Our crews clear litter by hand from paved public squares, which ties up staff all day on scattered single items. We need a litter-picking robot with an arm that does this unattended among pedestrians and carries what it collects.

1. Picks up single items of up to 0.6 kg, such as a 600 ml drink bottle 68 mm across, and also small litter such as cigarette ends. It reaches the ground up to 500 mm ahead of its front.
2. Holds at least 25 litres and 10 kg of litter. One person empties it from behind without tools; the public can't open it.
3. Works 8 hours on one charge. Our chargers give 24 V at up to 10 A.
4. Moves in any direction and turns on the spot, at 0.3 m/s or more, and gets over edges of up to 30 mm.
5. Passes an 800 mm gate. Body no longer than 1,000 mm; no higher than 1,400 mm with its aerials; no heavier than 90 kg.
6. Carries two of our survey antennas (152 mm across, 5/8-11 UNC socket) with a clear view of the sky, their centres at least 450 mm apart.
7. Senses people and obstacles ahead and behind. The lower body takes a push of 100 N without damage.
8. Has an emergency stop. After a stop it stays dead until someone resets it, and staff can still push it away.
9. Works outdoors in rain and dust.
10. We need 20 a year. Parts and labour should stay under 20,000 euros each, and one-off tooling under 20,000 euros in all.

## Design

**What the square asks**

The arm must carry 0.6 kg at full stretch. With 10 kg of litter the robot weighs about 85 kg (75 kg empty, estimated), so each wheel bears 85 × 9.81 / 4 = 208 N. The other cases are a 30 mm edge and a 100 N push on the skirt.

**Design decisions**

1. **The arm stands in a recess in the front.** On the roof, about 1,140 mm up, it would need √(1,106² + 500²) = 1,214 mm to reach a bottle 500 mm ahead, even from the front edge. In the recess the shoulder is 442 mm up and 195 mm behind the bumper. Links of 465 and 400 mm and a 208 mm hand then suffice. The arm also drops litter straight back through a mouth in the recess's rear wall.

2. **One hand grips and sucks.** A separate suction mouth under the body would hang in the way of 30 mm edges and need its own aiming. Instead a hose of 31 mm bore runs inside the arm to a nozzle between two fingers, which fold back for suction. The forearm therefore turns on stub axles, whose rope drums leave 49.6 mm between them for the 38 mm hose. A cyclone above the bin separates the litter. When the blower stops, a rubber flap opens and drops the catch.

3. **The motors sit near the shoulder.** The stretched arm loads the shoulder with about 35 N m: 9.81 × (5 × 0.2 + 1.2 × 0.665 + 1.2 × 0.965 + 0.6 × 1.073), with estimated masses. The reducer is rated at 40. Wrist actuators at the wrist would add 4 N m and an elbow actuator at the elbow 2 more, which is too much. So the elbow is driven by a toothed belt, and the wrist by steel ropes to a bevel differential.

4. **Each wheel is two legs with slanted rollers.** A full Mecanum wheel needs half the drives and runs faster, but it must climb an edge by friction on free-turning rollers. A leg is set down on top. The price is speed: while one leg sweeps 35°, the other swings 145°. At 570°/s that takes 0.25 s for 95 mm of travel, or 0.37 m/s.

5. **Equal, parallel wishbones keep the wheels upright.** One wishbone part serves all eight places. The wheels move about 12 mm each way. At rest each spring is squeezed 16 mm at 18 N/mm, which gives 291 N.

6. **Cost sets the processes.** Twenty a year can't pay for injection moulds.
   - Chassis and arm are mostly 6061 plate, laser cut, then drilled and tapped. This asks for flat parts that screw edge to face.
   - Skins are 3 mm ABS, vacuum formed with draft and wide radii. One body tool serves both side shells, rear panel and door.
   - Bumpers, covers and fingers, with their pockets and bosses, are printed in PA12.
   - Axles and drums are turned; the bin is rotationally moulded.
   - Base and shoulder share one joint module, so there is one set of housings and boards to make.

**What each axis needs and gets**

| Axis | Needs | Has |
|---|---|---|
| Base | about 13 N m (2.5 kg m² × 5.2 rad/s²) to reach 90°/s in 0.3 s, arm stretched, the rotor's own inertia left out | 40 N m |
| Shoulder | about 35 N m | 40 N m; the motor could give 0.42 × 160 = 67 before losses |
| Elbow | about 12 N m | 10.8 × 48/28 = 18.5 N m |
| Wrist pitch | about 2.4 N m | 2 × 3.6 × 22/26 = 6.1 N m |
| Leg on a 30 mm edge | 208 N × 92 mm = 19 N m | 12 rated, 30 peak |
| Gripper | 2 × 1.4 = 2.8 N m for 0.6 kg at friction 0.5, doubled against slipping | 4 N m listed, 1.5 to 2 for long |

The reducers' own bearings carry base and shoulder, and a ball bearing supports the shoulder's far side. If someone forces the forearm, the elbow's brake slips at 12 × 48/28 = 20.6 N m, before the belt's teeth give at 26 or its cords at 32.

**Bought in**

- Leg, elbow and wrist actuators, strain wave reducers, frameless motors and brakes
- Dampers, belt, ropes, hose and blower
- 24 V 60 Ah lithium iron phosphate battery, fuses and contactors
- Step-up charger, 29.2 V and 7 A, one supplied with each robot
- Laser scanner, ultrasonic sensors, cameras and computer

**Leads, hose and the stop**

- The arm's harness hangs in a loop behind the arm, slack over the travel of base and shoulder. A hub board on the upper arm fuses the drives' leads.
- A swivel at the wrist lets the hand roll without twisting the hose.
- Each of the three stop buttons drops a self-holding relay and two contactors in series, and the brakes close. Only the reset button restores the relay.
- A separately fused key switch frees the legs' brakes for pushing.

**Building it**

1. Screw four bulkheads to the belly; add wheel units, scanner and battery.
2. Build both joint modules. Fit one to the deck, and the deck to the bulkheads.
3. Add electrics with the leads between them, tray, bumpers, skirts, recess, head plate and head.
4. Screw the arm base to the base joint. Build the arm on the bench, wind and tension its ropes and belt, and screw its uprights to the arm base.
5. Thread hose and the other leads.
6. Fit bin, shells and the rear panel with its stop button; prove all three stop buttons with the wheels lifted, and zero the joints.

**Getting at it later**

- The bin draws out on its tray; a catch holds it part way until a finger lifts it.
- The tray unscrews to reach the fuses under it.
- The 366 mm battery leaves to the left through the 378 mm between the bumpers, with the side skirt off and the wheel legs within 15° of upright.
- The joint caps are two halves that come off sideways in the built arm.

**Check against the brief**

The model that follows doesn't yet have the wrist's brakes or the castors or carrier for pushing called for below; they hold up its release.

1. *Reach:* met. With the hand upright and the grip 34 mm above the ground it reaches 628 mm ahead. *Payload:* to be tested, with the servo's heat. A friction grip wants double the 1.4 N m that just holds the bottle, 2 × 1.4 = 2.8 N m, but only for about 4 s from ground to bin. If I assume a pick every 15 s, that heats the servo like 2.8 × √(4 / 15) = 1.4 N m held for long, and one this size bears 1.5 to 2. *Small litter:* to be tested.
2. *Bin volume:* met, about 30 litres to the rim. Open handholds would let small litter slip out above about 23, so a printed cup closes each one from inside. *10 kg:* to be tested. *Emptying and lock:* met, a drawer with a keyed knob.
3. *8 hours:* to be tested. 1,440 Wh less a tenth kept for brake release allows 162 W on average; I expect 150. *Charging:* met. A 24 V lithium iron phosphate pack needs about 29 V to fill, more than the buyer's chargers give, so a step-up charger comes with each robot and plugs in between their charger and the socket. It gives 7 A at 29.2 V. With an efficiency of 92% or better it draws at most 29.2 × 7 / 0.92 = 222 W, which is 9.3 A at 24 V; a full charge takes over 60 / 7 = 8.6 hours.
4. *Any direction, 30 mm edges:* to be tested. *Speed:* to be tested; 0.37 m/s leaves out the legs' acceleration.
5. *Width:* met, 690 mm over screw heads. *Length:* met, 900 mm, arm not counted. *Height:* met, 1,262 mm. *Mass:* about 75 kg estimated, to be weighed.
6. *Antennas:* met, 512 mm apart on matching threads, with their domes above the roof.
7. *Sensing:* to be tested; ultrasonic sensors at both ends, scanner in front. *100 N push:* to be tested; I expect under 2 mm of give.
8. *Stop and reset:* to be tested. Someone caught by the arm can't reach the stop button at the rear, so there is one more on each side of the head, above the recess. From the grip at full reach these are still 628 + 270 = 898 mm back; whether someone caught there gets to one is to be tested. *Pushing:* missed. Once the key frees the brakes, nothing holds a wheel's two legs at their angle: as it rolls they can spread until the hub has sunk from 155 to under 100 mm. It needs castors that staff can lower, or another carrier, which the model doesn't have yet. *Arm after a stop:* missed. The wrist has no brakes, so the hand sinks without power and can pinch someone: both wrist actuators need spring-applied brakes, which the key switch must free with the arm's others, and whose room in the upper arm has to be worked out.
9. *Rain and dust:* to be tested. The battery, the elbow, wrist and gripper actuators, the hub board, the stop buttons, the isolator, the scanner and the pod's depth camera are specified without a sealing grade; each needs one, or a cover that keeps water out.
10. *Cost and tooling:* not costed; parts, labour and tools have to be priced before release. The shared joint module, plate parts, printing and shared forming tool serve them.

A trade-off I accept:

- The mitre gears need special hubs and holes, so they aren't plain catalogue items.

design.py (build123d, millimetres) builds the pieces and their assembly, and ends with product, the parts list, where each made piece names the folder of its shop programs. Part 1 of 6:

FILE: design.py
"""Litter-picking robot: a five-axis arm with gripper and suction hose, reaching out of a body on four two-legged Mecanum wheels."""
import math
from contextlib import contextmanager
from functools import cache

from build123d import *


# ---- Threads: pitch, clearance hole, tapping screws' pilot hole
PITCH = {2.5: 0.45, 3: 0.5, 4: 0.7, 5: 0.8, 6: 1.0}
CLEAR = {2.5: 2.9, 3: 3.4, 4: 4.5, 5: 5.5, 6: 6.6}
PILOT = {2.2: 1.8, 2.9: 2.3, 3.5: 2.8}
SUNK_HEAD = 2.24  # ISO 10642 head over its thread
LEAD_IN = 0.4
SEAT_BOND = 0.03  # play in a bearing seat, for the retaining compound

# ---- Skin. A plan is (z, half width, front y, rear y, corner radius); its ends are bowed.
WALL = 3
BOW = 1400
SKIRT = [(110, 342, -425, 425, 120), (270, 342, -444, 444, 120), (309, 342, -450, 450, 120), (355, 342, -450, 450, 120), (405, 327, -375, 375, 105)]
SKIRT_SEAM = 189  # y where bumpers and side skirts meet
ARCH = [(-470, 100), (-312, 100), (-368, 270), (-470, 270)]  # y, z of the wheel arch
ARCH_RETURN = 8  # the flange down its edge
SLIT_W, SLIT_H, SLIT_Z = 510, 13, 293
BEAM_Z, BEAM_BACK, BEAM_OPEN, BEAM_BAY, SADDLE_CHEEK, BEAM_TONGUE = (ARCH[2][1], SLIT_Z - SLIT_H / 2), -404, 215, 80, 4, (20, 4.5, 9)  # the channel behind the strip under the slit
SONAR_X, SONAR_Z, SONAR_W, SONAR_H, SONAR_DEEP = (-230, 0, 230), 331, 53, 27, 18
SONAR_HEADS, HORN = [(-12, 0), (12, 0)], (16, 21)  # a horn's bore and outside
BUMPER_LUGS, SKIRT_LUG = [(110, -396), (312, -197)], (312, 72)
STRUT_FOOT, STRUT_W, STRUT_PAD = (245, SKIRT_LUG[1]), 12, 5.5  # stays a side skirt's lower edge from under the deck
SKIRT_RIBS, SKIRT_RIB_DEEP, SKIRT_RETURN, SKIRT_TIE = (SKIRT_LUG[1], 168), 15, (40, 90), (180, 126)  # y of its ribs; its flange's depth and half length; y and z of its screw in a bumper
BODY = [(405, 327, -420, 375, 105), (1030, 253, -420, 297, 105)]
BODY_LOW, BODY_TOP = BODY[0][0], BODY[1][0]
BODY_LEAN = math.atan((BODY[0][1] - BODY[1][1]) / (BODY_TOP - BODY_LOW))
BACK_LEAN = math.atan((BODY[0][3] - BODY[1][3]) / (BODY_TOP - BODY_LOW))
DOOR_HALF, DOOR_TOP, DOOR_GAP = 175, 860, 1.5
SHELL_SCREWS = [(y, z) for z in (BODY_LOW + 14, BODY_TOP - 14) for y in (-130, 130)]
PANEL_Z, PANEL_HOLES = 945, {"stop": (0, 22.5), "isolator": (-80, 22.5), "charge": (85, 16), "reset": (118, 16), "release": (-118, 16)}  # x and diameter
PANEL_SCREWS = [(-110, BODY_TOP - 14), (110, BODY_TOP - 14)]
FRAME_RAILS, FRAME_T, FRAME_RIB_X, FRAME_FRONT, FRAME_FIXINGS = (896, 994), 5, 42, 250, (915, 975)  # behind the rear panel
FRAME_SCREWS = [(x, FRAME_RAILS[0]) for x in (-150, -FRAME_RIB_X, FRAME_RIB_X, 150)]
LOCK_Z, LOCK_D, PULL_Z, PULL_SLOT = 832, 19, 480, (110, 30)
HEAD = [(1030, 253, -335, 297, 105), (1042, 257, -340, 301, 109), (1102, 252, -335, 296, 104), (1114, 244, -327, 288, 96), (1122, 234, -315, 278, 86)]
HEAD_SEAM, HEAD_PLATE_T = -50, 4
HEAD_LUGS = [(135, -308), (228, -185), (228, 75), (60, 274)]
HEAD_STOP, STOP_PAD = (-180, 1074), (56, 44, 6)  # y and z of the stop button on each side of the head; the wall is so thick round it
ROOF_RISE, ROOF_ARC = 18, 110
POD_HALF, POD_TOP, POD_CHIN, POD_TILT = 81, 1094, (-316, 1040), 63
EYE_X, EYE_Z, EYE_D = -119, 1067, 28
WINDOW_AT, WINDOW_TURN, WINDOW_Z, WINDOW_W, WINDOW_H = (148, -221), 56, 1075.5, 122, 15
CAMERA_OUT, PANE_W, PANE_T, BAFFLE_OPENING = 86, 92, 2, (84, 11)
DEPTH_CAM = (90, 25, 25)
MAST_X, MAST_D, MAST_TOP, COAX_WAY = 256, 22, 1117, (243, -28)
MAST_BAR_T, MAST_BAR_SCREWS = 10, [(60, HEAD_SEAM), (220, HEAD_SEAM)]
GNSS_D, GNSS_THREAD, GNSS_PITCH = 152, 15.875, 2.309  # 5/8-11 UNC survey mount
# The recess: back wall, floor at its lip, and the line of its rim (x, y, z) from the middle of the sill up the right side
RECESS_BACK, RECESS_FLOOR, RECESS_TOP, RECESS_CORNER = -90, 374, 1095, 45
RECESS_DISH, RECESS_COVE, RECESS_SIDE_COVE = 6000, 60, 30
FLOOR_DRAFT, SIDE_DRAFT = math.tan(math.radians(1)), math.tan(math.radians(3))
RIM_LINE = [(0, -440, 374), (90, -437, 375), (170, -428, 376), (235, -414, 379), (276, -391, 381), (303, -358, 396), (312, -331, 426), (307, -314, 475), (298, -302, 550), (269, -268, 795), (239, -234, 1040)]
RIM_W, RIM_DEEP, RIM_SEAM, BOND, FILM = 12, 40, 700, 0.2, 0.05  # a glued seam between shells, and under a small part
SILL_PLAY, LIP_RETURN = 0.6, 9  # the front bumper's lip lies so far under the sill, and runs so far back
MOUTH, MOUTH_BEVEL = [(250, 680), (224, 998)], (18, 12)  # half width and z, at sill and top; width and depth of the band round its top
HOOD = [(-87, 252, 923, 95), (90, 236, 806, 75)]  # y, half width, top and corner radius
HOOD_LOW, HOOD_FLANGE = 672, [(266, 672), (236, 1026)]
CHUTE, FLOOR_HOLE = [(150, 670), (256, 742)], 100  # the hole passes the base joint
HOSE_PORT, HARNESS_PORT = (-239, 524, 46), (-195, 470, 22)  # x, z and hole in the back wall
LINER_FOOT, CLEAT = (205, -197), (150, -74)  # their screws

# ---- Chassis
DECK_TOP, DECK_T, DECK_HALF, DECK_END, DECK_WING = 334, 5, 189, 410, (322, 208)
BELLY_TOP, BELLY_T, SPINE_HALF = 174, 5, 69
WHEEL_X, WHEEL_Y, WHEEL_R = 258, 275, 155
BAY, BULKHEAD_T, BULKHEAD_SCREW_X = 52, 10, 50  # half the room between an axle's two bulkheads
BULKHEAD_Y = [axle + side * (BAY + BULKHEAD_T / 2) for axle in (-WHEEL_Y, WHEEL_Y) for side in (-1, 1)]
BULKHEAD_SCREWS = [(side * BULKHEAD_SCREW_X, y) for y in BULKHEAD_Y for side in (1, -1)]
LIDAR_Y, LIDAR_D, LIDAR_PCD, GUARDS, GUARD_D = -388, 100, 70, [(60, -402), (-60, -402)], 12
BATTERY, BATTERY_SCREWS = (250, 366, 150), [(x, y) for x in (-105, 105) for y in (-115, 115)]
BATTERY_PLUGS, BATTERY_PLUG_Z, BATTERY_PLUG_L = {"plus": -62, "minus": -120, "charge": 160}, 120, 14  # on its left face: it slides out to that side, between the bumpers
PLUS_WAY, HANDLE_AT, HANDLE = (-175, BATTERY_PLUGS["plus"], 14), (130, -378), (100, 42, 12)  # x, y and hole; span, height and bar
POST_X, POST_Y, POST_W, POST_LIP = 178, (110, 262), 20, 1.8
POSTS, POST_INSIDE = [(x, y) for x in (-POST_X, POST_X) for y in POST_Y], POST_X - POST_W / 2
TRAY_TOP, TRAY_T, TRAY_R, TRAY_HALF, TRAY_END, TRAY_SIDE, TRAY_FRONT = 409, 2, 2.5, 161, 320, 24, (157, 485)
TRAY_POSTS, TRAY_START = [(x, y) for x in (-150, 150) for y in (-50, 300)], RECESS_BACK + WALL + 0.3
BIN_HALF, BIN_Y, BIN_TOP, BIN_R, BIN_WALL, BIN_SCREWS = 160, (-84.5, 316), 664, 30, 3, [(-70, 610), (70, 610)]
BIN_RIB_AT, BIN_RIB_R, BIN_RIB_DEEP = 60, 50, 4
HANDHOLD, HANDHOLD_Z, PULL_SCREWS = (100, 32), 615, [(-70, 490), (70, 490)]
CUP_DEEP, CUP_SCREWS = 34, (HANDHOLD_Z - 25, HANDHOLD_Z + 25)  # the cup behind a handhold, and z of its screws
RAIL, RAIL_T, RAIL_L, RAIL_Z, RAIL_HOLE = 20, 3, 360, BIN_TOP + 1, 11.5  # angle over the bin's rim
CATCH_X, CATCH_HOOK, CATCH_T, CATCH_LEAF, CATCH_FIXINGS, CATCH_LIFT = (85, 130), 190, 7, 3, (690, 704), 8
BLOWER_AT, BLOWER_D, BLOWER_PCD, BLOWER_TAIL = (-239, 60), 104, 80, 22
CYCLONE_AT, CYCLONE_D, CYCLONE_Z, CYCLONE_PCD, DUCT_BORE = (-70, 140), 104, (802, 870, 968), 80, 26  # z of the cone's foot, its top, and the roof
CYCLONE_IN, CYCLONE_OUT, FINDER_Z = (-70, 35, 945), (153, 45, 995), 915  # the inlet's end; the outlet's angle, reach and z
SPOUT_D, SPOUT_TIP, FLAP_HINGE, FLAP_T, FLAP_SCREWS = 46, 685, (28, 785), 2, [(-8, 793), (8, 793)]
COMPUTER_AT, COMPUTER, COMPUTER_SCREWS = (246, 12), (104, 150, 48), [(x, y) for x in (-40, 40) for y in (-82, 82)]
FUSE_BLOCK_AT, FUSE_BLOCK, FUSE_BLOCK_SCREWS = (-65, 20), (86, 120, 34), [(0, -66), (0, 66)]
WAY_PITCH, WAY_Z, WAY_DEEP = 15, 18, 6  # its sockets, seven a side
CONTACTORS_AT, CONTACTOR, CONTACTOR_SCREWS = [(70, 130), (-65, 140)], (46, 46, 52), [(-32, 0), (32, 0)]
MAIN_FUSE_AT, MAIN_FUSE, MAIN_FUSE_SCREWS = (-250, PLUS_WAY[1]), (70, 28, 38), [(-42, 0), (42, 0)]
FEED_FUSE_AT, FEED_FUSE, FEED_FUSE_SCREWS = (12, 182), (40, 18, 22), [(-26, 0), (26, 0)]
CHARGE_DIODE_AT, DIODE_GLANDS, DIODE_GLAND_L = (-250, 197), (-12, 12), 6
ROUTER_AT, ROUTER, ROUTER_SCREWS = (0, 30), (100, 70, 28), [(-57, 0), (57, 0)]
POWER_BOARD_AT, POWER_BOARD, POWER_BOARD_HOLES = (82, 20), (104, 84), [(x, y) for x in (-48, 48) for y in (-22, 22)]
BOX, BOX_LID, BOX_WAY_Z, BOX_SCREWS = (124, 108, 48), 4, 36, [(x, y) for x in (-57, 57) for y in (-49, 49)]
# Plugs on the power board; each lead leaves the box straight through the nearest wall
POWER_PLUGS = {name: (19 * (k - 2), y) for y, row in ((33, ("in", "second", "first", "stop", "router")), (-33, ("bus", "blower", "front", "rear", "computer"))) for k, name in enumerate(row)}
BOARD_T, STANDOFF = 1.6, 8

# ---- Suspension: double wishbones, as (x, z) on the right side
PIVOT_IN, PIVOT_RISE, WISHBONE, DROOP, SPRING_TRAVEL = (88, 176), 104, 92, 11, 8
WISHBONE_T, WISHBONE_HALF, PRONG = 20, BAY - 0.4, 12
PIVOT_OUT = (PIVOT_IN[0] + WISHBONE * math.cos(math.radians(DROOP)), PIVOT_IN[1] - WISHBONE * math.sin(math.radians(DROOP)))
BUSH_D, BUSH_BORE, BUSH_FLANGE, BUSH_FLANGE_T, SHOULDER = 12, 8, 20, 1.4, 12
GREASE_GROOVE = (9, 2)  # diameter and width
DAMPER_TOP, DAMPER_ARM, DAMPER_EYE, DAMPER_PIN_D = (66, 305), 70, 12, 10
SPRING_OD, SPRING_WIRE, SPRING_COILS, SPRING_SEATS = 36, 4.5, 9, (28, 32)

# ---- Wheel: two legs, each on its own actuator, each with a roller at both ends
LEG_T, LEG_GAP, LEG_W, LEG_END, LEG_HUB, LEG_PCD, LEG_SCREWS = 10, 3, 24, 101, 60, 40, (-6.5, 6.5)
HUB_D, HUB_PCD, HUB_COVER, HUB_PILOT, HUB_GLAND = 100, 84, 60, 20, (30, 58)
FORK_IN, FORK_T, FORK_TOP, BRIDGE_W, BRIDGE_T, BRIDGE_SCREWS = 49.5, 15, 163, 60, 15, (-18, 18)
CHEEK_SCREWS = (27, 77)
ROLLER_R, ROLLER_END_R, ROLLER_L, ROLLER_SKEW, CORE_D, CORE_BORE, ROLLER_PIN_D = 22, 15.2, 103, 30, 16, 10, 8
YOKE_GAP, YOKE_EAR, YOKE_T, YOKE_FLOOR, YOKE_HUMP, YOKE_PLAY = 106, 5, 20, 8.5, (16, 5), 0.3
EAR_R, EAR_ROOT, CORE_TUBE, CORE_SEAT = 7.5, 18, 9, 10
LEG_BORE, LEG_SPIGOT, LEG_THRUST_PLAY = HUB_PILOT + 0.03, 6, 0.2
SPREAD = (30, 140)  # between the two legs of a wheel; they cannot pass each other, and their slanted rollers meet sooner at the wide end
# corner: y, turn about z, hand of its rollers, angles of the outer and the inner leg from straight down
CORNERS = {"front right": (-WHEEL_Y, 0, 1, -66, 5), "front left": (-WHEEL_Y, 180, -1, 14, -26), "rear right": (WHEEL_Y, 0, -1, 42, -6), "rear left": (WHEEL_Y, 180, 1, -40, 6)}

# ---- Joint module of base and shoulder
RED_OD, RED_FT, RED_PCD, RED_BODY, RED_DEPTH, RED_OUTZ = 95, 8, 84, 74, 25.5, 19
RED_OUTD, RED_OPCD, RED_SHAFT, RED_BORE, RED_IND, RED_IPCD, RED_INZ, RED_RATIO = 62, 46, 26, 21, 34, 27.5, -31.5, 160
OUT_PILOT, OUT_DOWEL = 0.8, (5, 5)  # the output stands so far into what it carries, and a pin in one of its threads clocks it
HOUSING_D, HOUSING_HUB, BARREL_D, BARREL_END, BARREL_PCD = 92, 28 + OUT_PILOT, 60, -66, 55
STATOR_D, STATOR_BORE, STATOR_L, STATOR_Z, ROTOR_BORE = 50, 35, 14, -57, 26
END_PLATE_T, BRAKE_D, BRAKE_L, BRAKE_PCD, BRAKE_BORE, BRAKE_KEY = 6, 46, 25, 40, 6, 2
BRAKE_Z = BARREL_END - END_PLATE_T
PHASE_PCD, PHASE_ANGLES, PHASE_WAY, BRAKE_LEAD_TURN = 45, (286, 298, 310), 3, 8  # where the motor's leads pass the end plate, and the brake's the board
SHAFT_END, MAGNET, DRIVER_SPACER, DRIVER_D = -98, (6, 2.5), 6, 52
DRIVER_Z = BRAKE_Z - BRAKE_L - DRIVER_SPACER
CAP_END, CAP_WALL, CAP_BORE, CAP_WAY, CAP_WAY_Z, LEAD_D = -132, 2, 56.4, 9, -123.5, 6
CAP_GROOVE, CAP_GROOVE_D, CAP_BEAD_D, CAP_PLAY, END_SCREW_SEAT = (-68.5, -70.5), 53.6, 56, 0.2, 5.2  # the cap's halves hook into the end plate's rim
CAP_SCREWS, CAP_SCREW_GRIP, CAP_SCREW_ROOM = [(y, -92) for y in (-26.6, 26.6)], 1.5, 4.6  # y and z, across the seam; the width of a head's notch
SHOULDER_TURN, KEY_WAY = -120, 6.5  # the shoulder's module is turned so that both halves come off past the elbow's actuator
BEARINGS = {"688": (8, 16, 5, 10.6), "6800": (10, 19, 5, 12.9), "6803": (17, 26, 5, 19.9), "6806": (30, 42, 7, 34)}  # bore, outside, width, over the inner ring

ARM_Y, SHOULDER_Z, UPPER_ARM, FOREARM, GRIP = -255, 442, 465, 400, 208
YAW, LEAN, ELBOW, WRIST, ROLL = -14, 17, 103, 40, 22
BASE_Z, BASE_T, BASE_HALF, BASE_SCREWS = DECK_TOP + HOUSING_HUB + RED_OUTZ - OUT_PILOT, 10, 45, (-36, -18, 0, 18, 36)
BASE_DOWELS, BASE_DOWEL, BASE_DISC, APRON_T, APRON_SCREW_X = (-27, 27), (5, 16), 70, 3, 80
SHAFT_WAY, BASE_POCKET = RED_SHAFT + 2, 3  # room for a reducer's input shaft; blind in the arm base, which keeps the rain out of that hollow shaft
SHOULDER_STOP, STOP_FACE, STOP_REACH = 93, 5, 58  # at this lean a tooth on each upper plate meets the arm base
CODE_RING, CODE_RING_Z, READ_HEAD, READ_HEAD_SCREWS = (86, 1.5), BASE_Z - 2.6, (22, 11), [(-16, 39.5), (16, 39.5)]  # the base's encoder
UPPER_X, UPPER_T, UPPER_COVER, UPPER_R, UPPER_WAIST = 50, 6, 16, 43, 35
UPRIGHT_X, UPRIGHT_T = UPPER_X + UPPER_T + HOUSING_HUB + RED_OUTZ - OUT_PILOT, 6
COWL_R, COWL_W, COWL_WALL, RING_D, RING_BORE, RING_T, RING_PCD = 54, 38, 2.5, 84, 58, 5, 71
COWL_LIFT = 2.5  # its lower edge over the arm base's underside: its rear toe swings over the liner's cove
FORE_X, FORE_T, FORE_COVER, FORE_R = 39.5, 4, 5.7, 30
AXLE_FLANGE, AXLE_PCD, AXLE_PILOT, AXLE_END, CIRCLIP_GROOVE = 40, 29, 12, 26.2, 9.6  # DIN 471, 10 x 1
RIB_T, RIB_SCREWS, RIB_WAY_X, RIB_WAY_D, UPPER_RIBS, FORE_RIBS = 6, (-9, 9), 31, 6.5, (290, 378), (95, 320)
UPPER_WINDOWS, FORE_WINDOWS = [(236, 280), (300, 336), (388, 440)], [(106, 188), (212, 294)]
TIES, TIE_D = [(108, -28.5), (108, 28.5)], 10
UPPER_COVER_SCREWS, FORE_COVER_SCREWS, WRIST_COVER_SCREWS = [(225, 0), (345, 0)], [(60, 0), (200, 0), (340, 0)], [(24, -9), (24, 9)]
HOSE_D, HOSE_BORE, HOSE_PITCH, UPPER_HOSE, FORE_HOSE = 38, 31, 6, (284, 398), (68, 284)
HOSE_BEND, GUIDE, GUIDE_WINDOW, GUIDE_EDGE = 30, (62, 58), (42, 47), 2  # the hose's least radius; the frame that it slides in before the wrist
HOSE_CUFF, HOSE_BARB, HOSE_TIES = (35, 9), 0.5, {"upper arm": 305, "forearm": 155}
BELT_PITCH, BELT_W, BELT_TEETH, PULLEY_TEETH, BELT_X = 5, 12, 195, (28, 48), 63.2  # AT5, stock length 975
ELBOW_MOTOR_D, ELBOW_MOTOR_L, ELBOW_MOTOR_PCD, ELBOW_FLANGE, PULLEY_PCD, ELBOW_SQUARE = 62, 66, 56, 30, 20, 13
WRIST_MOTOR_S, WRIST_MOTOR_D, WRIST_MOTOR_L, WRIST_MOTOR_PCD, DRUM_PCD = {1: 134, -1: 190}, 44, 72, 30, 18  # by the side of its rope
LAMP, LAMP_SUNK, ELBOW_LAMP_Z, WRIST_LAMP_Z = (4, 2), 1.5, -58, 50  # an actuator's status lamp: diameter and height
ROPE_D, ROPE_R, MOTOR_ROPE_R, UPPER_ROPE_X, FORE_ROPE_X, DRUM_RIM, DRUM_OUT = 1.5, 22, 26, 28.85, 35.25, 1.5, 38.5  # a rim stands so far over the rope's middle
TURNBUCKLE_D, UPPER_TURNBUCKLE, FORE_TURNBUCKLE = 4, 20, 26
ROPE_LANE, ROPE_ADJUST, IDLER_X, MOTOR_DRUM_TOP = 1.575, 4, 24.8, 33
UPPER_GROOVE, FORE_GROOVE = (UPPER_ROPE_X, 4), (FORE_ROPE_X, 3)  # middle and lanes: the rope's 2.5 or 1.5 turns, and room to walk
ANCHOR_POCKET, ANCHOR_DEEP, ANCHOR_ENTRY, ANCHOR_WAY, ANCHOR_BEND = (13, 5), 5, 4.2, 2, 6  # keyhole for a rope's ball stops
HUB_BOARD, HUB_AT, HUB_HOLES, HUB_SCREWS = (56, 30), (30, -36, 156), [(-24, -1.5), (11, -11)], [(140, 31.5), (172, 31.5)]
HUB_WALL, HUB_RIM = 3, 14.5  # the frame's wall, and its height over the board's seat
# The hub board's plugs lie flat, as the recess floor comes close when the arm leans down: the middle of each one's pins, the way out, and the window in the frame
HUB_PLUGS = {"in": ((-17.3, 4.5), (0, 1), (17, 12)), "arm": ((1.5, 4.5), (0, 1), (14, 12)), "shoulder": ((18.8, 4.5), (0, 1), (14, 12)),
             "gripper": ((18.8, -8.2), (1, 0), (13, 8)), "encoder": ((-21.8, -9.6), (-1, 0), (10.5, 8))}
HUB_PLUG_Z = 6  # a lead's middle over the board's seat
HUB_PEGS, HUB_PEG_D, HUB_PEG_AHEAD = {"in": 7.7, "arm": 4.7, "shoulder": 4.7}, 3, 5.8  # Micro-Fit 43045 right-angle headers: the span of their two pegs
MODULE, BEVEL_TEETH, BEVEL_FACE, BEVEL_BACK, BEVEL_PCD, BACKLASH = 2, 28, 0.2, 31.5, 34, 0.35  # the face as a share of the cone
BLOCK_U, BLOCK_T, BLOCK_HALF, BLOCK_SCREWS, WRIST_COVER_R, WRIST_COVER_W = 38, 15, 14, (-4.5, 4.5), 37, 20
BLOCK_DOWELS, BLOCK_DOWEL = (-10.5, 10.5), (3, 12)  # they set the bevel gears' mesh
TUBE_BORE, TUBE_D, TUBE_U, GEAR_SCREW_U, PALM_SCREW_U, SWIVEL_L = 24, 34, (22, 150), 33.5, 67, 10
SWIVEL_SEAT, PALM_SCREW_X = (26, 8), 24.3
PALM_U, PALM_HALF, NOZZLE_D, NOZZLE_END, NOZZLE_MOUTH = (57, 101), 20, 39, 138, 22  # the mouth is the narrowest place in the air's way
FINGER_X, FINGER_U, FINGER_L, FINGER_HALF, FINGER_LUG, FINGER_PIN, FINGER_TEETH, FINGER_FACE = 30, 90, 144, 27.5, 7, 6, 30, 12
FINGER_CUT, FINGER_RANGE = (144, 324), (-13.9, 65)  # where the teeth begin and end; from pads touching to tips folded back behind the nozzle's lip
PAD_X, PAD_T, PAD_W, PAD_Z, HORN_PEGS = 6, 2, 7, (100, 140), [(7, 0), (-7, 0)]
PEG_SLOT, PEG_SLOT_DEEP = (4.1, 3.1), 5.5  # along the line of the horn's pegs and across it
SERVO, SERVO_AXIS, SERVO_EARS, SERVO_SEAT = (40.4, 20, 37), 10.1, (49.5, 10), -40.5
BOTTLE_D, BOTTLE_SLANT = 68, 57


UP = (Align.CENTER, Align.CENTER, Align.MIN)
DOWN = (Align.CENTER, Align.CENTER, Align.MAX)
X, Y, Z = Vector(1, 0, 0), Vector(0, 1, 0), Vector(0, 0, 1)


# ======== Shared features ========

def on(point, normal, x_dir=None):
    """A place at point whose z looks along normal."""
    return Plane(point, x_dir=x_dir, z_dir=normal).location


def ring(diameter, count, start=0):
    """Points on a bolt circle."""
    return [(diameter / 2 * math.cos(a), diameter / 2 * math.sin(a)) for a in (math.radians(start + 360 * k / count) for k in range(count))]


def both(points):
    """Points and their mirror images across x = 0."""
    return [(side * p[0], *p[1:]) for p in points for side in (1, -1)]


def turned(*profile):
    """A solid of revolution about z, from (radius, z) corners."""
    with BuildPart() as solid:
        with BuildSketch(Plane.XZ):
            Polygon(*profile, align=None)
        revolve(axis=Axis.Z)
    return solid.part


def block(x, y, z):
    """A box between pairs of limits."""
    return Solid.make_box(abs(x[1] - x[0]), abs(y[1] - y[0]), abs(z[1] - z[0]), Plane((min(x), min(y), min(z))))


@cache
def blind_thread(d, depth):
    """The room of a tapped hole from z = 0 down: thread, three more pitches of core hole, and the drill's point."""
    core, end = (d - PITCH[d]) / 2, depth + 3 * PITCH[d]
    return turned((0, 0), (d / 2, 0), (d / 2, -depth), (core, -depth), (core, -end), (0, -end - 0.6 * core))


def blind_hole(d, depth):
    """The room of a reamed hole from z = 0 down, with the drill's point."""
    return turned((0, 0), (d / 2, 0), (d / 2, -depth), (0, -depth - 0.3 * d))


@cache
def sunk_hole(d, depth):
    """The room of a countersunk screw from z = 0 down."""
    head, hole = SUNK_HEAD * d / 2 + 0.1, CLEAR[d] / 2
    return turned((0, 0), (head, 0), (hole, hole - head), (hole, -depth), (0, -depth))


def mirrored(part):
    with BuildPart() as other:
        add(part)
        mirror(about=Plane.YZ, mode=Mode.REPLACE)
    return other.part


# ======== Skin ========

def plan(z, half, front, rear, corner, inset=0.0):
    """A level outline with bowed ends, straight sides and round corners."""
    half, front, rear, bow = half - inset, front + inset, rear - inset, BOW - inset
    crown = bow - math.sqrt(bow ** 2 - half ** 2)
    with BuildSketch() as outline:
        with BuildLine():
            nose = ThreePointArc((-half, front + crown), (0, front), (half, front + crown))
            tail = ThreePointArc((half, rear - crown), (0, rear), (-half, rear - crown))
            Line(nose @ 1, tail @ 0)
            Line(tail @ 1, nose @ 0)
        make_face()
        fillet(outline.vertices(), corner - inset)
    return Pos(0, 0, z) * outline.face()


def stack(plans, insets=None):
    """The solid through plans, each set in by its inset."""
    return Solid.make_loft([plan(*p, i).outer_wire() for p, i in zip(plans, insets or [0] * len(plans))], ruled=True)


def side_x(z):
    return BODY[0][1] - (z - BODY_LOW) * math.tan(BODY_LEAN)


def rim_y(z):
    """The rim's straight run up the side."""
    (_, y0, z0), (_, y1, z1) = RIM_LINE[-3], RIM_LINE[-1]
    return y0 + (y1 - y0) * (z - z0) / (z1 - z0)


def on_side(side, y, z, inset=0.0):
    """A place on a side shell, looking out."""
    return on((side * side_x(z), y, z), (side * math.cos(BODY_LEAN), 0, math.sin(BODY_LEAN)), (0, side, 0)) * Pos(0, 0, -inset)


def on_back(x, z, inset=0.0):
    """A place on the rear wall, looking out."""
    swing = math.asin(x / BOW)
    y = BODY[0][3] - (z - BODY_LOW) * math.tan(BACK_LEAN) - BOW * (1 - math.cos(swing))
    return on((x, y, z), (math.tan(swing), 1, math.tan(BACK_LEAN)), (-1, math.tan(swing), 0)) * Pos(0, 0, -inset)


def recess_section(y, grow=0.0, side_in=0.0, end_in=0.0):
    """The recess across y: dished floor, leaning sides; its top lies above the head plate, which is its ceiling."""
    floor = RECESS_FLOOR + (y - RIM_LINE[0][1]) * FLOOR_DRAFT - grow + end_in
    top = RECESS_TOP - (y - RIM_LINE[0][1]) * FLOOR_DRAFT + grow - end_in
    low, high = (side_x(z) - RIM_W - (y - rim_y(z)) * SIDE_DRAFT + grow - side_in for z in (floor, top))
    rise = low ** 2 / (2 * RECESS_DISH)
    low -= rise * math.tan(BODY_LEAN)
    with BuildSketch() as section:
        with BuildLine():
            dish = ThreePointArc((-low, floor + rise), (0, floor), (low, floor + rise))
            Polyline(dish @ 1, (high, top), (-high, top), dish @ 0)
        make_face()
        fillet(section.vertices(), RECESS_CORNER + grow)
    return Plane.XZ.offset(-y) * section.face().outer_wire()


@cache
def recess(grow=0.0):
    """The room of the recess, which is also its forming tool."""
    start = RECESS_BACK - RECESS_COVE
    cove = [recess_section(start + (RECESS_COVE + grow) * math.sin(a), grow * math.cos(a), RECESS_SIDE_COVE * (1 - math.cos(a)), RECESS_COVE * (1 - math.cos(a)))
            for a in (math.radians(15 * k) for k in range(7))]
    with BuildPart() as room:
        add(Solid.make_loft([recess_section(RIM_LINE[0][1] - 12, grow), cove[0]], ruled=True))
        add(Solid.make_loft(cove))
    return room.part


@cache
def rim_stations(count=24):
    """Points on the right half of the rim, close together round the corner, each with the liner's outward normal."""
    line, stations = Edge.make_spline([Vector(p) for p in RIM_LINE], [X, (Vector(RIM_LINE[-1]) - Vector(RIM_LINE[-2])).normalized()]), []
    for k in range(count + 1):
        t = 2 * k / count - 0.85
        near = line @ ((0.45 * (t + 0.85) + 0.25 * (t ** 3 + 0.85 ** 3)) / (0.9 + 0.25 * (1.15 ** 3 + 0.85 ** 3)))
        inner = recess_section(near.Y).closest_points(near)[0]
        stations.append((inner, (recess_section(near.Y, WALL).closest_points(inner)[0] - inner).normalized()))
    return stations


def rim_band(corners):
    """A band along the right half of the rim, from (outward, rearward) corners; a third value of 1 lets a corner follow the draft."""
    def corner(point, normal, out, back, drafted):
        return point + normal * (out - drafted * back * (abs(normal.X) * SIDE_DRAFT + abs(normal.Z) * FLOOR_DRAFT)) + Y * back
    return Solid.make_loft([Wire.make_polygon([corner(p, n, *c) for c in corners]) for p, n in rim_stations()])


def trapezoid(low, high, low_corner, high_corner):
    with BuildSketch() as outline:
        Polygon((-low[0], low[1]), low, high, (-high[0], high[1]), align=None)
        fillet(outline.vertices().group_by(Axis.Y)[-1], high_corner)
        if low_corner:
            fillet(outline.vertices().group_by(Axis.Y)[0], low_corner)
    return outline.sketch


def mouth_outline():
    return trapezoid(*MOUTH, 70, 75)


def make_liner():
    ahead = rim_band([(-14, 0, 0), (20, 0, 0), (20, -240, 0), (-14, -240, 0)])
    with BuildPart() as liner:
        add(recess(WALL))
        add(recess(), mode=Mode.SUBTRACT)
        split(bisect_by=Plane.XY.offset(BODY_TOP - BOND), keep=Keep.BOTTOM)
        add(ahead, mode=Mode.SUBTRACT)
        add(ahead.mirror(Plane.YZ), mode=Mode.SUBTRACT)
        with BuildSketch(Plane.XZ.offset(-RECESS_BACK - 10)):
            add(mouth_outline())
            for x, z, d in (HOSE_PORT, HARNESS_PORT):
                with Locations((x, z)):
                    Circle(d / 2)
        extrude(amount=45, mode=Mode.SUBTRACT)
        with Locations((0, ARM_Y, RECESS_FLOOR)):
            Cylinder(FLOOR_HOLE / 2, 30, mode=Mode.SUBTRACT)
    return liner.part


@cache
def rim():
    return rim_band([(WALL + BOND, 0, 0), (RIM_W - 2, 0, 0), (RIM_W, 2.5, 0), (RIM_W, RIM_DEEP, 0), (WALL + BOND, RIM_DEEP, 1)])


def make_sill_right():
    with BuildPart() as sill:
        add(rim())
        split(bisect_by=Plane.XY.offset(RIM_SEAM), keep=Keep.BOTTOM)  # seam for the printer's room
    return sill.part


def make_sill_left():
    return mirrored(make_sill_right())


def make_jamb_right():
    with BuildPart() as jamb:
        add(rim())
        add(block((0, 400), (-400, 0), (RIM_SEAM, BODY_TOP - BOND)), mode=Mode.INTERSECT)
    return jamb.part


def make_jamb_left():
    return mirrored(make_jamb_right())


@cache
def hood_room(grow=0.0):
    """The room behind the mouth, which is also the hood's forming tool; it reaches below the hood's open underside."""
    (y0, _, top0, _), (y1, _, top1, _) = HOOD
    faces = [Plane.XZ.offset(-y - end) * trapezoid((half + grow, HOOD_LOW - 60 + 10 * k - grow), (half - 0.06 * (top - HOOD_LOW) + grow, top + rise), 30 + grow, corner + grow).face()
             for k, ((y, half, top, corner), end) in enumerate(zip(HOOD, (0, grow)))
             for rise in [grow * math.hypot(1, (top0 - top1) / (y1 - y0)) - end * (top0 - top1) / (y1 - y0)]]
    with BuildPart() as room:
        loft(faces, ruled=True)
        fillet(room.edges().group_by(Axis.Y)[-1], 15 + grow)
    return room.part


def hood_flange():
    return trapezoid(*HOOD_FLANGE, 0, 40)


def hood_step(grow=0.0):
    """The bevelled band round the top of the mouth, and the face that lies back behind it."""
    (low, (half, top)), (wide, deep) = MOUTH, MOUTH_BEVEL
    spread = grow * math.tan(math.atan2(deep, wide) / 2)
    with BuildPart() as room:
        loft([Plane.XZ.offset(-HOOD[0][0] - grow - y) * trapezoid((low[0] - 2 + out, HOOD_LOW - 52 - out), (half + out, top + out), 50 + out, 75 + out).face()
              for y, out in ((0, 1 + spread), (deep, 1 + spread - wide))], ruled=True)
    return room.part


def make_hood():
    with BuildPart() as hood:
        with BuildSketch(Plane.XZ.offset(-HOOD[0][0])):
            add(hood_flange())
        extrude(amount=WALL, dir=Y)
        add(hood_room(WALL))
        add(hood_step(WALL))
        add(hood_room(), mode=Mode.SUBTRACT)
        add(hood_step(), mode=Mode.SUBTRACT)
        split(bisect_by=Plane.XY.offset(HOOD_LOW), keep=Keep.TOP)
    return hood.part


def make_drip_lip():
    """Under the mouth's sill: what runs over it drips into the bin, and not down its front."""
    back, sill = RECESS_BACK + WALL + FILM, MOUTH[0][1] - 0.5
    with BuildPart() as lip:
        with BuildSketch(Plane.YZ):
            Polygon((back, sill), (back, BIN_TOP + 3), (back + 3, BIN_TOP + 3), (back + 3, BIN_TOP + 8), (back + 15, BIN_TOP + 2), (back + 15, BIN_TOP + 5), align=None)
        extrude(amount=CHUTE[0][0] - 1, both=True)
    return lip.part


def make_liner_foot_right():
    """Bonded under the liner's floor and screwed to the deck."""
    x, y = LINER_FOOT
    with BuildPart() as foot:
        add(block((x - 20, x + 20), (y - 10, y + 10), (DECK_TOP, BODY_LOW)))
        add(recess(WALL + FILM), mode=Mode.SUBTRACT)
        for side in (1, -1):
            add(block((x + side * 5, x + side * 17), (y - 10, y + 10), (DECK_TOP + 3, RECESS_FLOOR)), mode=Mode.SUBTRACT)
        with Locations((x, y, DECK_TOP)):
            Cylinder(PILOT[3.5] / 2, 12, align=UP, mode=Mode.SUBTRACT)
    return foot.part


def make_liner_foot_left():
    return mirrored(make_liner_foot_right())


def make_cleat():
    """Bonded behind the hood's flange and screwed to the head plate, whose underside is z = 0."""
    front = HOOD[0][0] + WALL + FILM - CLEAT[1]
    with BuildPart() as cleat:
        add(block((-25, 25), (front, front + 4), (-24, 0)))
        add(block((-6, 6), (front, 6), (-16, 0)))
        Cylinder(PILOT[3.5] / 2, 12, align=DOWN, mode=Mode.SUBTRACT)
    return cleat.part


def make_chute_right():
    """The mouth is wider than the bin: this slope leads into the bin what falls beside it."""
    (x0, z0), (x1, z1) = CHUTE
    with BuildPart() as web:
        add(hood_room(-BOND))
        add(hood_room(-BOND - WALL), mode=Mode.SUBTRACT)
        with BuildSketch(Plane.XZ.offset(-HOOD[0][0] - 0.5)):
            Polygon((x0, z0 + WALL), (x1, z0 + WALL + 20), (x1, z1 + WALL), align=None)
        extrude(amount=150, dir=Y, mode=Mode.INTERSECT)
    with BuildPart() as chute:
        with BuildSketch(Plane.XZ.offset(-HOOD[0][0] - 0.5)):
            Polygon((x0, z0), (x1, z1), (x1, z1 + WALL + 1), (x0, z0 + WALL + 1), align=None)
        extrude(amount=200, dir=Y)
        add(hood_room(-BOND), mode=Mode.INTERSECT)
        add(web.part)
    return chute.part


def make_chute_left():
    return mirrored(make_chute_right())


@cache
def body_solid(inset=0.0):
    """The upper body."""
    low, high = BODY
    return stack([tuple(a + (b - a) * t for a, b in zip(low, high)) for t in (-0.04, 1.04)], [inset / math.cos(BODY_LEAN)] * 2)


@cache
def body_skin():
    return body_solid() - body_solid(WALL)


def shell_edge():
    """(y, z) corners of a side shell's front edge, just behind the rim."""
    return [(rim_y(z) + RIM_DEEP + 0.5, z) for z in (BODY_LOW - 10, BODY_TOP + 10)]


def make_shell_right():
    (low, high), levels, flat_end = shell_edge(), (BODY_LOW + BOND, BODY_TOP - BOND), 160
    with BuildPart() as flank_wall:
        with BuildSketch(Plane.XZ.offset(-flat_end)):
            Polygon(*[(side_x(z), z) for z in levels], *[(side_x(z) - WALL / math.cos(BODY_LEAN), z) for z in levels[::-1]], align=None)
        extrude(amount=600, dir=-Y)
        with BuildSketch(Plane.YZ):
            Polygon((-500, low[1]), low, high, (-500, high[1]), align=None)
        extrude(amount=400, dir=X, mode=Mode.SUBTRACT)
        with Locations(*[on_side(1, y, z) for y, z in SHELL_SCREWS]):
            Cylinder(CLEAR[4] / 2, 20, mode=Mode.SUBTRACT)
    with BuildPart() as shell:
        add(body_skin())
        add(block((DOOR_HALF, 400), (flat_end, 400), levels), mode=Mode.INTERSECT)
        add(flank_wall.part)
    return shell.part


def make_shell_left():
    return mirrored(make_shell_right())


def make_rear_panel():
    with BuildPart() as panel:
        add(body_skin())
        add(block((BOND - DOOR_HALF, DOOR_HALF - BOND), (0, 400), (DOOR_TOP, BODY_TOP - BOND)), mode=Mode.INTERSECT)
        for x, d in PANEL_HOLES.values():
            with Locations(on_back(x, PANEL_Z)):
                Cylinder(d / 2, 20, mode=Mode.SUBTRACT)
        with Locations(*[on_back(x, z) for x, z in PANEL_SCREWS + FRAME_SCREWS]):
            Cylinder(CLEAR[4] / 2, 20, mode=Mode.SUBTRACT)
    return panel.part


def make_panel_frame():
    """Backs the rear panel all round the stop button, and takes a blow on it, or a pull on the lock, into the rear posts."""
    (low, high), half, face, end = FRAME_RAILS, FRAME_T / 2, POST_Y[1] + POST_W / 2, POST_X + POST_W / 2
    with BuildPart() as frame:
        for z in FRAME_RAILS:
            add(block((0.5 - POST_INSIDE, POST_INSIDE - 0.5), (FRAME_FRONT, 400), (z - half, z + half)))
            add(block((-end, end), (face, 400), (z - half, z + half)))
        for side in (1, -1):
            add(block((side * FRAME_RIB_X - half, side * FRAME_RIB_X + half), (face, 400), (low, high)))
            add(block((side * (POST_INSIDE - FRAME_T), side * end), (face, face + FRAME_T), (low, high)))
        with Locations(*[on_back(x, z) for x, z in FRAME_SCREWS]):
            Cylinder(6, 18, align=DOWN)
            Cylinder(PILOT[3.5] / 2, 16, align=DOWN, mode=Mode.SUBTRACT)
        add(body_solid(WALL + 0.05), mode=Mode.INTERSECT)
        with Locations(*[on((side * POST_X, face, z), Y) for side in (1, -1) for z in FRAME_FIXINGS]):
            Cylinder(CLEAR[4] / 2, 4 * FRAME_T, mode=Mode.SUBTRACT)
    return frame.part


def pull_slot():
    with BuildSketch() as slot:
        RectangleRounded(*PULL_SLOT, 10)
    return slot.sketch


def make_door():  # the bin's drawer front
    with BuildPart() as door:
        add(body_skin())
        add(block((DOOR_GAP - DOOR_HALF, DOOR_HALF - DOOR_GAP), (0, 400), (BODY_LOW + DOOR_GAP, DOOR_TOP - DOOR_GAP)), mode=Mode.INTERSECT)
        with Locations(on_back(0, LOCK_Z)):
            Cylinder(LOCK_D / 2, 20, mode=Mode.SUBTRACT)
        extrude(on_back(0, PULL_Z) * pull_slot(), amount=3 * WALL, both=True, mode=Mode.SUBTRACT)
        with Locations(*[on_back(x, z) for x, z in PULL_SCREWS]):
            Cylinder(CLEAR[4] / 2, 20, mode=Mode.SUBTRACT)
    return door.part


@cache
def skirt_solid():
    return stack(SKIRT)


@cache
def skirt_skin():
    with BuildPart() as skin:
        add(skirt_solid())
        add(stack(SKIRT, [WALL] * 3 + [WALL + 1, WALL + 2]), mode=Mode.SUBTRACT)
        with BuildPart():
            with BuildSketch(Plane.YZ):
                Polygon(*[(y + u, z) for u, edge in ((WALL, ARCH[1:3]), (-WALL, ARCH[2:0:-1])) for y, z in edge], align=None)
                mirror(about=Plane.YZ)
            extrude(amount=400, both=True)
            add(stack(SKIRT, [1] * len(SKIRT)), mode=Mode.INTERSECT)
            add(stack(SKIRT, [ARCH_RETURN] * len(SKIRT)), mode=Mode.SUBTRACT)
        with BuildSketch(Plane.YZ) as arch:
            Polygon(*ARCH, align=None)
            fillet(arch.vertices().group_by(Axis.Y)[-1].sort_by(Axis.X)[-1], 14)
            mirror(about=Plane.YZ)
        extrude(amount=400, both=True, mode=Mode.SUBTRACT)
    return skin.part


def lug(x, y, z, outward, within):
    """A screw boss on level z, tied by a web and a rib to the wall of the solid within."""
    with BuildPart() as boss:
        with Locations(on((x, y, z), Z, outward)):
            Cylinder(6, 14, align=UP)
            Box(70, 12, 4, align=(Align.MIN, Align.CENTER, Align.MIN))
            Box(70, 3, 12, align=(Align.MIN, Align.CENTER, Align.MIN))
            Cylinder(PILOT[3.5] / 2, 12, align=UP, mode=Mode.SUBTRACT)
        add(within, mode=Mode.INTERSECT)
    return boss.part


def end_lug(x, y, within):
    """A bumper's end hangs beyond its screw: a channel carries it, and a heel on the deck holds the moment."""
    with BuildPart() as channel:
        add(block((x - 15, x + 15), (y - 70, y + 14), (DECK_TOP, DECK_TOP + 22)))
        add(block((x - 12, x + 12), (y - 70, y + 14), (DECK_TOP + 4, DECK_TOP + 22)), mode=Mode.SUBTRACT)
        with Locations((x, y, DECK_TOP)):
            Cylinder(6, 14, align=UP)
            Box(26, 3, 14, align=UP)
            Cylinder(PILOT[3.5] / 2, 12, align=UP, mode=Mode.SUBTRACT)
        add(within, mode=Mode.INTERSECT)
    return channel.part


def tab(place, way):
    """A tongue behind a shell for one screw; its foot lies past the shell's edge, way = 1 above or -1 below."""
    with BuildPart() as tongue:
        with Locations(place):
            with Locations((0, way * 9, -WALL - 0.1)):
                Box(20, 36, 11, align=DOWN)
            with Locations((0, way * 22, -0.8)):
                Box(20, 10, 4, align=DOWN)
            Cylinder(PILOT[3.5] / 2, 30, mode=Mode.SUBTRACT)
    return tongue.part


def sonar_y(x):
    """Where a sonar's face lies: just behind the bumper's surface at its outer end."""
    return SKIRT[2][2] + 4 + (abs(x) + SONAR_W / 2) ** 2 / (2 * BOW)


BEAM_LEVEL, SKIRT_INSIDE = sum(BEAM_Z) / 2, SKIRT[0][1] - WALL
SADDLE_SEATS = [on((x + side * (GUARD_D / 2 + SADDLE_CHEEK), y, BEAM_LEVEL), X * side) for (x, y), side in zip(GUARDS, (1, -1))]


def skirt_tie(end):
    """Where a side skirt's lower corner is screwed to a bumper, looking out."""
    return on((SKIRT[0][1], end * SKIRT_TIE[0], SKIRT_TIE[1]), X)


def bumper_beam(within):
    """Makes a channel of the strip under the slit. It is solid round the scanner and at its shallow ends, and a saddle on the guard post takes a blow into the chassis."""
    (x, y), (low, high), cheek, front = GUARDS[0], BEAM_Z, GUARD_D / 2 + SADDLE_CHEEK, SKIRT[2][2]
    with BuildPart() as beam:
        add(block((0, SKIRT[0][1]), (front, BEAM_BACK), BEAM_Z))
        add(block((x + cheek, BEAM_OPEN), (front, BEAM_BACK), (low + WALL, high - WALL)), mode=Mode.SUBTRACT)
        add(block((x - cheek, x + cheek), (front, y + GUARD_D / 2), BEAM_Z))
        with BuildSketch(Plane.XY.offset(low)):
            add(holes([(0, LIDAR_Y)], BEAM_BAY))
            with Locations((x, y + GUARD_D / 2)):
                SlotCenterToCenter(GUARD_D, GUARD_D + 2 * FILM, rotation=90)
        extrude(amount=high - low, mode=Mode.SUBTRACT)
        with Locations(SADDLE_SEATS[0]):
            Cylinder(CLEAR[4] / 2, cheek, align=DOWN, mode=Mode.SUBTRACT)
        add(within, mode=Mode.INTERSECT)
    return beam.part


def lip_return(within):
    """Carries the bumper's sloping top on under the sill, so that it ends square."""
    low = RIM_W + SILL_PLAY + WALL
    with BuildPart() as flange:
        add(rim_band([(RIM_W - 1, -20, 0), (low, -20, 0), (low, LIP_RETURN, 0), (RIM_W - 1, LIP_RETURN, 0)]))
        add(within, mode=Mode.INTERSECT)
    return flange.part


def beam_tongue(play=0.0):
    """Laps the seam between the beam's halves."""
    (length, width, height), back = BEAM_TONGUE, LIDAR_Y - BEAM_BAY / 2 - 2.5
    return block((-length - play, 0), (back - width - play, back + play), (BEAM_LEVEL - height / 2 - play, BEAM_LEVEL + height / 2 + play))


@cache
def bumper(front):
    """The right half of a bumper, drawn at the front."""
    inside = stack(SKIRT, [1] * len(SKIRT))
    with BuildPart() as half:
        add(skirt_skin())
        for x in SONAR_X[1:]:
            with BuildPart():
                with BuildSketch(Plane.XZ.offset(-sonar_y(x) - SONAR_DEEP)):
                    with Locations((x, SONAR_Z)):
                        SlotOverall(SONAR_W + 6, SONAR_H + 6)
                extrude(amount=60)
                add(inside, mode=Mode.INTERSECT)
            with BuildSketch(Plane.XZ.offset(-sonar_y(x) - SONAR_DEEP)):
                with Locations((x, SONAR_Z)):
                    SlotOverall(SONAR_W + 0.2, SONAR_H + 0.2)
            extrude(amount=60, mode=Mode.SUBTRACT)
        add(end_lug(*BUMPER_LUGS[0], inside))
        add(lug(*BUMPER_LUGS[1], DECK_TOP, X, inside))
        add(block((0, 400), (-500, -SKIRT_SEAM), (0, 500)), mode=Mode.INTERSECT)  # seam for the printer's room
        y, z = SKIRT_TIE  # a tongue behind the side skirt's lower corner
        add(block((SKIRT_INSIDE - 11, SKIRT_INSIDE - FILM), (-y - 25, 9 - y), (z - 8, z + 8)))
        add(block((SKIRT_INSIDE - 1, SKIRT_INSIDE + 1), (-y - 25, -SKIRT_SEAM), (z - 8, z + 8)))
        with Locations(skirt_tie(-1)):
            Cylinder(PILOT[3.5] / 2, 30, mode=Mode.SUBTRACT)
        if front:
            add(bumper_beam(inside))
            add(lip_return(inside))
            with BuildSketch(Plane.XZ.offset(360)):
                with Locations((0, SLIT_Z)):
                    SlotOverall(SLIT_W, SLIT_H)
            extrude(amount=100, mode=Mode.SUBTRACT)
            add(Solid.make_loft([recess_section(y, RIM_W + SILL_PLAY + grow) for y, grow in ((-460, 0), (-270, 2))], ruled=True), mode=Mode.SUBTRACT)
    return half.part


def make_front_bumper_right():
    with BuildPart() as half:
        add(bumper(True))
        add(beam_tongue())
    return half.part


def make_front_bumper_left():
    with BuildPart() as half:
        add(mirrored(bumper(True)))
        add(beam_tongue(BOND / 2), mode=Mode.SUBTRACT)
    return half.part


def make_rear_bumper_left():
    return bumper(False)


def make_rear_bumper_right():
    return mirrored(make_rear_bumper_left())

def skirt_stay():
    """A lug on the deck, and a strut from a pad under the deck to the skirt's lower edge; drawn about y = 0."""
    low, under, across, foot = SKIRT[0][0], DECK_TOP - DECK_T, (-STRUT_W / 2, STRUT_W / 2), STRUT_FOOT[0]
    with BuildPart() as stay:
        add(block((SKIRT_LUG[0] - 8, SKIRT_INSIDE + 1), (-8, 8), (DECK_TOP, DECK_TOP + 16)))
        add(block((foot - 9, foot + 26), across, (under - STRUT_PAD, under)))
        with BuildSketch(Plane.XZ):
            Polygon((foot + 10, under), (SKIRT_INSIDE - STRUT_W, low), (SKIRT_INSIDE + 1, low), (foot + 11 + STRUT_W, under), align=None)
        extrude(amount=STRUT_W / 2, both=True)
        with Locations((SKIRT_LUG[0], 0, DECK_TOP)):
            Cylinder(PILOT[3.5] / 2, 12, align=UP, mode=Mode.SUBTRACT)
        with Locations((foot, 0, under)):
            Cylinder(CLEAR[4] / 2, STRUT_PAD, align=DOWN, mode=Mode.SUBTRACT)
    return stay.part


def make_side_skirt():
    (deep, half), low, wall, edge = SKIRT_RETURN, SKIRT[0][0], SKIRT_INSIDE + 1, SKIRT_INSIDE - SKIRT_RIB_DEEP
    with BuildPart() as skirt:
        add(skirt_skin())
        add(block((0, 400), (-SKIRT_SEAM, SKIRT_SEAM), (0, 500)), mode=Mode.INTERSECT)
        with BuildSketch(Plane.XY.offset(low)):  # return flange, narrow beside the wheels
            Polygon((wall, 0), (wall, SKIRT_SEAM), (edge, SKIRT_SEAM), (edge, SKIRT_RIBS[1]), (SKIRT_INSIDE - deep, half), (SKIRT_INSIDE - deep, 0), align=None)
            mirror(about=Plane.XZ)
        extrude(amount=WALL)
        for end in (1, -1):
            for y in SKIRT_RIBS:
                add(block((edge, wall), (end * y - WALL / 2, end * y + WALL / 2), (low, DECK_TOP + 16)))
            add(Pos(0, end * SKIRT_LUG[1]) * skirt_stay())
            with Locations(skirt_tie(end)):
                Cylinder(CLEAR[4] / 2, 4 * WALL, mode=Mode.SUBTRACT)
        for y, z in SHELL_SCREWS[:2]:
            add(tab(on_side(1, y, z), -1))
            add(block((side_x(z) - 3, side_x(z) + 3.5), (y - 10, y + 10), (BODY_LOW - 11, BODY_LOW - 3)))
    return skirt.part


@cache
def head_skin():
    """The band round the head, with a ledge on top for the roof."""
    ledge = (HEAD[-1][0] - WALL, *HEAD[-1][1:])
    with BuildPart() as band:
        add(stack(HEAD))
        add(stack([*HEAD[:-1], ledge], [WALL, WALL, WALL, WALL + 1, 0.5]), mode=Mode.SUBTRACT)
        extrude(plan(*HEAD[-1], 14), amount=2 * WALL, both=True, mode=Mode.SUBTRACT)
    return band.part


def head_stop(side, inset=0.0):
    """The place of a stop button on a side of the head, looking out."""
    (y, z), (low, wide, *_), (high, narrow, *_) = HEAD_STOP, *HEAD[1:3]
    slope = (wide - narrow) / (high - low)
    return on((side * (wide - (z - low) * slope), y, z), (side, 0, slope), (0, side, 0)) * Pos(0, 0, -inset)


def window_place(side=1):
    """The middle of a corner of the head, level with its window, looking out."""
    turn = math.radians(WINDOW_TURN)
    out = Vector(side * math.sin(turn), -math.cos(turn), 0)
    return on((side * WINDOW_AT[0], WINDOW_AT[1], WINDOW_Z), out, Z.cross(out))


def window_room(play=0.0):
    with BuildPart() as room:
        with BuildSketch(Plane(window_place())):
            SlotOverall(WINDOW_W - play, WINDOW_H - play)
        extrude(amount=130)
    return room.part


def head_quarter(front):
    """A right quarter of the head band, with its screw bosses, its tongues and the bay for an antenna mast."""
    inside = stack(HEAD, [1] * len(HEAD))
    with BuildPart() as quarter:
        add(head_skin())
        for (x, y), outward in zip(HEAD_LUGS, (-Y, X, X, Y)):
            add(lug(x, y, BODY_TOP + HEAD_PLATE_T, outward, inside))
        for place in [on_side(1, y, z) for y, z in SHELL_SCREWS[2:]] + [on_back(*PANEL_SCREWS[1])]:
            add(tab(place, 1))
            with Locations(place * Pos(0, 23, 2.5)):
                Box(20, 6, 6, align=DOWN)
        with Locations((MAST_X, HEAD_SEAM, BODY_TOP)):
            with BuildPart():
                with Locations((MAST_X, HEAD_SEAM, BODY_TOP + HEAD_PLATE_T + 0.5)):
                    Cylinder(MAST_D / 2 + 3.5, 100, align=UP)
                add(inside, mode=Mode.INTERSECT)
            Cylinder(MAST_D / 2 + 0.5, 100, align=UP, mode=Mode.SUBTRACT)
            Box(MAST_D, MAST_D + 1, HEAD_PLATE_T + MAST_BAR_T + 1, align=(Align.MAX, Align.CENTER, Align.MIN), mode=Mode.SUBTRACT)
        add(block((0, 300), (-400, HEAD_SEAM) if front else (HEAD_SEAM, 400), (900, 1200)), mode=Mode.INTERSECT)  # seams for the printer's room
    return quarter.part


@cache
def make_brow_right():
    with BuildPart() as brow:
        add(head_quarter(True))
        with BuildSketch(Plane.XZ.offset(280)):
            with Locations((0, POD_TOP)):
                RectangleRounded(2 * POD_HALF, 100, 14, align=(Align.CENTER, Align.MAX))
        extrude(amount=80, mode=Mode.SUBTRACT)
        add(window_room(), mode=Mode.SUBTRACT)
        with BuildPart():  # pad that takes a blow on the stop button
            with Locations(head_stop(1)):
                Box(*STOP_PAD[:2], 2 * STOP_PAD[2])
            add(stack(HEAD, [1] * len(HEAD)), mode=Mode.INTERSECT)
        with Locations(head_stop(1)):
            Cylinder(PANEL_HOLES["stop"][1] / 2, 6 * WALL, mode=Mode.SUBTRACT)
        with BuildPart():  # shelf for the corner camera
            with Locations(window_place() * Pos(0, -DEPTH_CAM[1] / 2 - 2, 88)):
                Box(40, 4, 60)
            add(stack(HEAD, [1] * len(HEAD)), mode=Mode.INTERSECT)
        with Locations(corner_camera(1) * Pos(0, -DEPTH_CAM[1] / 2, -DEPTH_CAM[2] / 2) * Rot(90, 0, 0)):
            Cylinder(CLEAR[4] / 2, 10, mode=Mode.SUBTRACT)
    return brow.part


def corner_camera(side):
    return window_place(side) * Pos(0, 0, CAMERA_OUT)


EYE = on((EYE_X, HEAD[1][2] + 17, EYE_Z), (0, -1, -0.2), X)  # the round camera's face, looking a little down


def make_brow_left():
    with BuildPart() as brow:
        add(mirrored(make_brow_right()))
        with BuildPart():
            with Locations(EYE * Pos(1, 8, 6)):
                Cylinder(31, 28)
            add(stack(HEAD, [1] * len(HEAD)), mode=Mode.INTERSECT)
        with BuildSketch(Plane(EYE)):
            Circle(EYE_D / 2 + 2.5)
        with BuildSketch(Plane(EYE * Pos(-1, 29, 14))) as scoop:
            Ellipse(31, 46)
        loft(mode=Mode.SUBTRACT)
        extrude(scoop.sketch, amount=WALL, mode=Mode.SUBTRACT)  # the scoop runs out through the band
        with Locations(EYE):
            Cylinder(EYE_D / 2 + 0.1, 60, mode=Mode.SUBTRACT)
    return brow.part


@cache
def make_nape_right():
    with BuildPart() as nape:
        add(head_quarter(False))
        with Locations((*COAX_WAY, MAST_TOP)):
            Cylinder(2.5, 24, mode=Mode.SUBTRACT)
    return nape.part


def make_nape_left():
    return mirrored(make_nape_right())


def make_window():
    """Flat and clear, square to the camera and close on its face."""
    with BuildPart() as pane:
        with BuildSketch():
            SlotOverall(PANE_W, WINDOW_H - 2 * BOND)
        extrude(amount=PANE_T)
    return pane.part


@cache
def make_baffle_right():
    """The dark surround that fills the slot in a corner of the head, and carries the pane."""
    with BuildPart() as behind:
        with Locations(window_place()):
            Box(2 * WINDOW_W, 2 * WINDOW_H, CAMERA_OUT + PANE_T + BOND, align=UP)
        add(stack(HEAD, [WALL] * len(HEAD)), mode=Mode.INTERSECT)
    with BuildPart() as baffle:
        add(stack(HEAD, [0.6] * len(HEAD)))
        add(window_room(BOND), mode=Mode.INTERSECT)
        add(behind.part, mode=Mode.SUBTRACT)
        with BuildSketch(Plane(window_place())):
            SlotOverall(*BAFFLE_OPENING)
        extrude(amount=130, mode=Mode.SUBTRACT)
    return baffle.part


def make_baffle_left():
    return mirrored(make_baffle_right())


POD_CAMERA = on((0, *POD_CHIN), (0, -math.cos(math.radians(POD_TILT)), -math.sin(math.radians(POD_TILT))), X)


def make_pod():
    """The dark housing in the middle of the brow; its chin holds the camera that watches the ground."""
    lip, throat = ((POD_CAMERA * Pos(0, v, 0)).position for v in (22, -22))
    with BuildPart() as pod:
        with BuildSketch(Plane.YZ):
            with BuildLine():
                nose = ThreePointArc((lip.Y, lip.Z), (-334, 1066), (-324, 1079))
                Polyline(nose @ 1, (-318, 1079), (-318, POD_TOP - 4), (-336, POD_TOP - 4), (-336, POD_TOP), (-284, POD_TOP), (-284, throat.Z), (throat.Y, throat.Z), nose @ 0)
            make_face()
        extrude(amount=POD_HALF, both=True)
        with BuildSketch(Plane.XZ.offset(280)):
            with Locations((0, POD_TOP)):
                RectangleRounded(2 * POD_HALF, 100, 14, align=(Align.CENTER, Align.MAX))
        extrude(amount=80, mode=Mode.INTERSECT)
        add(block((-76, 76), (-314, -280), (1070, POD_TOP - 5)), mode=Mode.SUBTRACT)
        for x in (-1, 1):
            add(block((x * 50, x * 76), (-314, -280), (1045, 1071)), mode=Mode.SUBTRACT)
        with BuildSketch(Plane(POD_CAMERA * Pos(0, 0, 1))):
            SlotOverall(DEPTH_CAM[0] + BOND, DEPTH_CAM[1] + BOND)
        extrude(amount=-DEPTH_CAM[2] - 1, mode=Mode.SUBTRACT)
        with Locations(POD_CAMERA * Pos(0, 0, -DEPTH_CAM[2])):  # way for the camera's lead
            Box(16, 10, 20, align=DOWN, mode=Mode.SUBTRACT)
    return pod.part


@cache
def roof_solid(inset=0.0):
    """The roof's crown, run on below its rim; set in by the wall, it is the forming tool."""
    z, arc = HEAD[-1][0] + ROOF_RISE - ROOF_ARC * math.cos(math.radians(2)), ROOF_ARC - inset
    run = math.sqrt(ROOF_ARC ** 2 - (ROOF_ARC - ROOF_RISE) ** 2)
    return Solid.make_loft([plan(z + arc * math.cos(a), *HEAD[-1][1:], 3 + run - arc * math.sin(a)).outer_wire() for a in (math.radians(v) for v in (40, 32, 24, 16, 8, 2))])


def make_roof():
    with BuildPart() as roof:
        add(roof_solid())
        add(roof_solid(WALL), mode=Mode.SUBTRACT)
        split(bisect_by=Plane.XY.offset(HEAD[-1][0] + BOND), keep=Keep.TOP)
        with Locations((0, HEAD_SEAM, HEAD[-1][0] + ROOF_RISE)):
            Cylinder(CLEAR[6] / 2, 20, mode=Mode.SUBTRACT)
    return roof.part



def holes(points, d):
    """Round holes, to take out of a sketch."""
    with BuildSketch() as circles:
        with Locations(*points):
            Circle(d / 2)
    return circles.sketch


def shifted(at, points):
    return [(at[0] + x, at[1] + y) for x, y in points]


def all_round(points):
    """Points on the front right, and their images at the three other corners."""
    return [(a * x, b * y) for x, y in points for a in (1, -1) for b in (1, -1)]
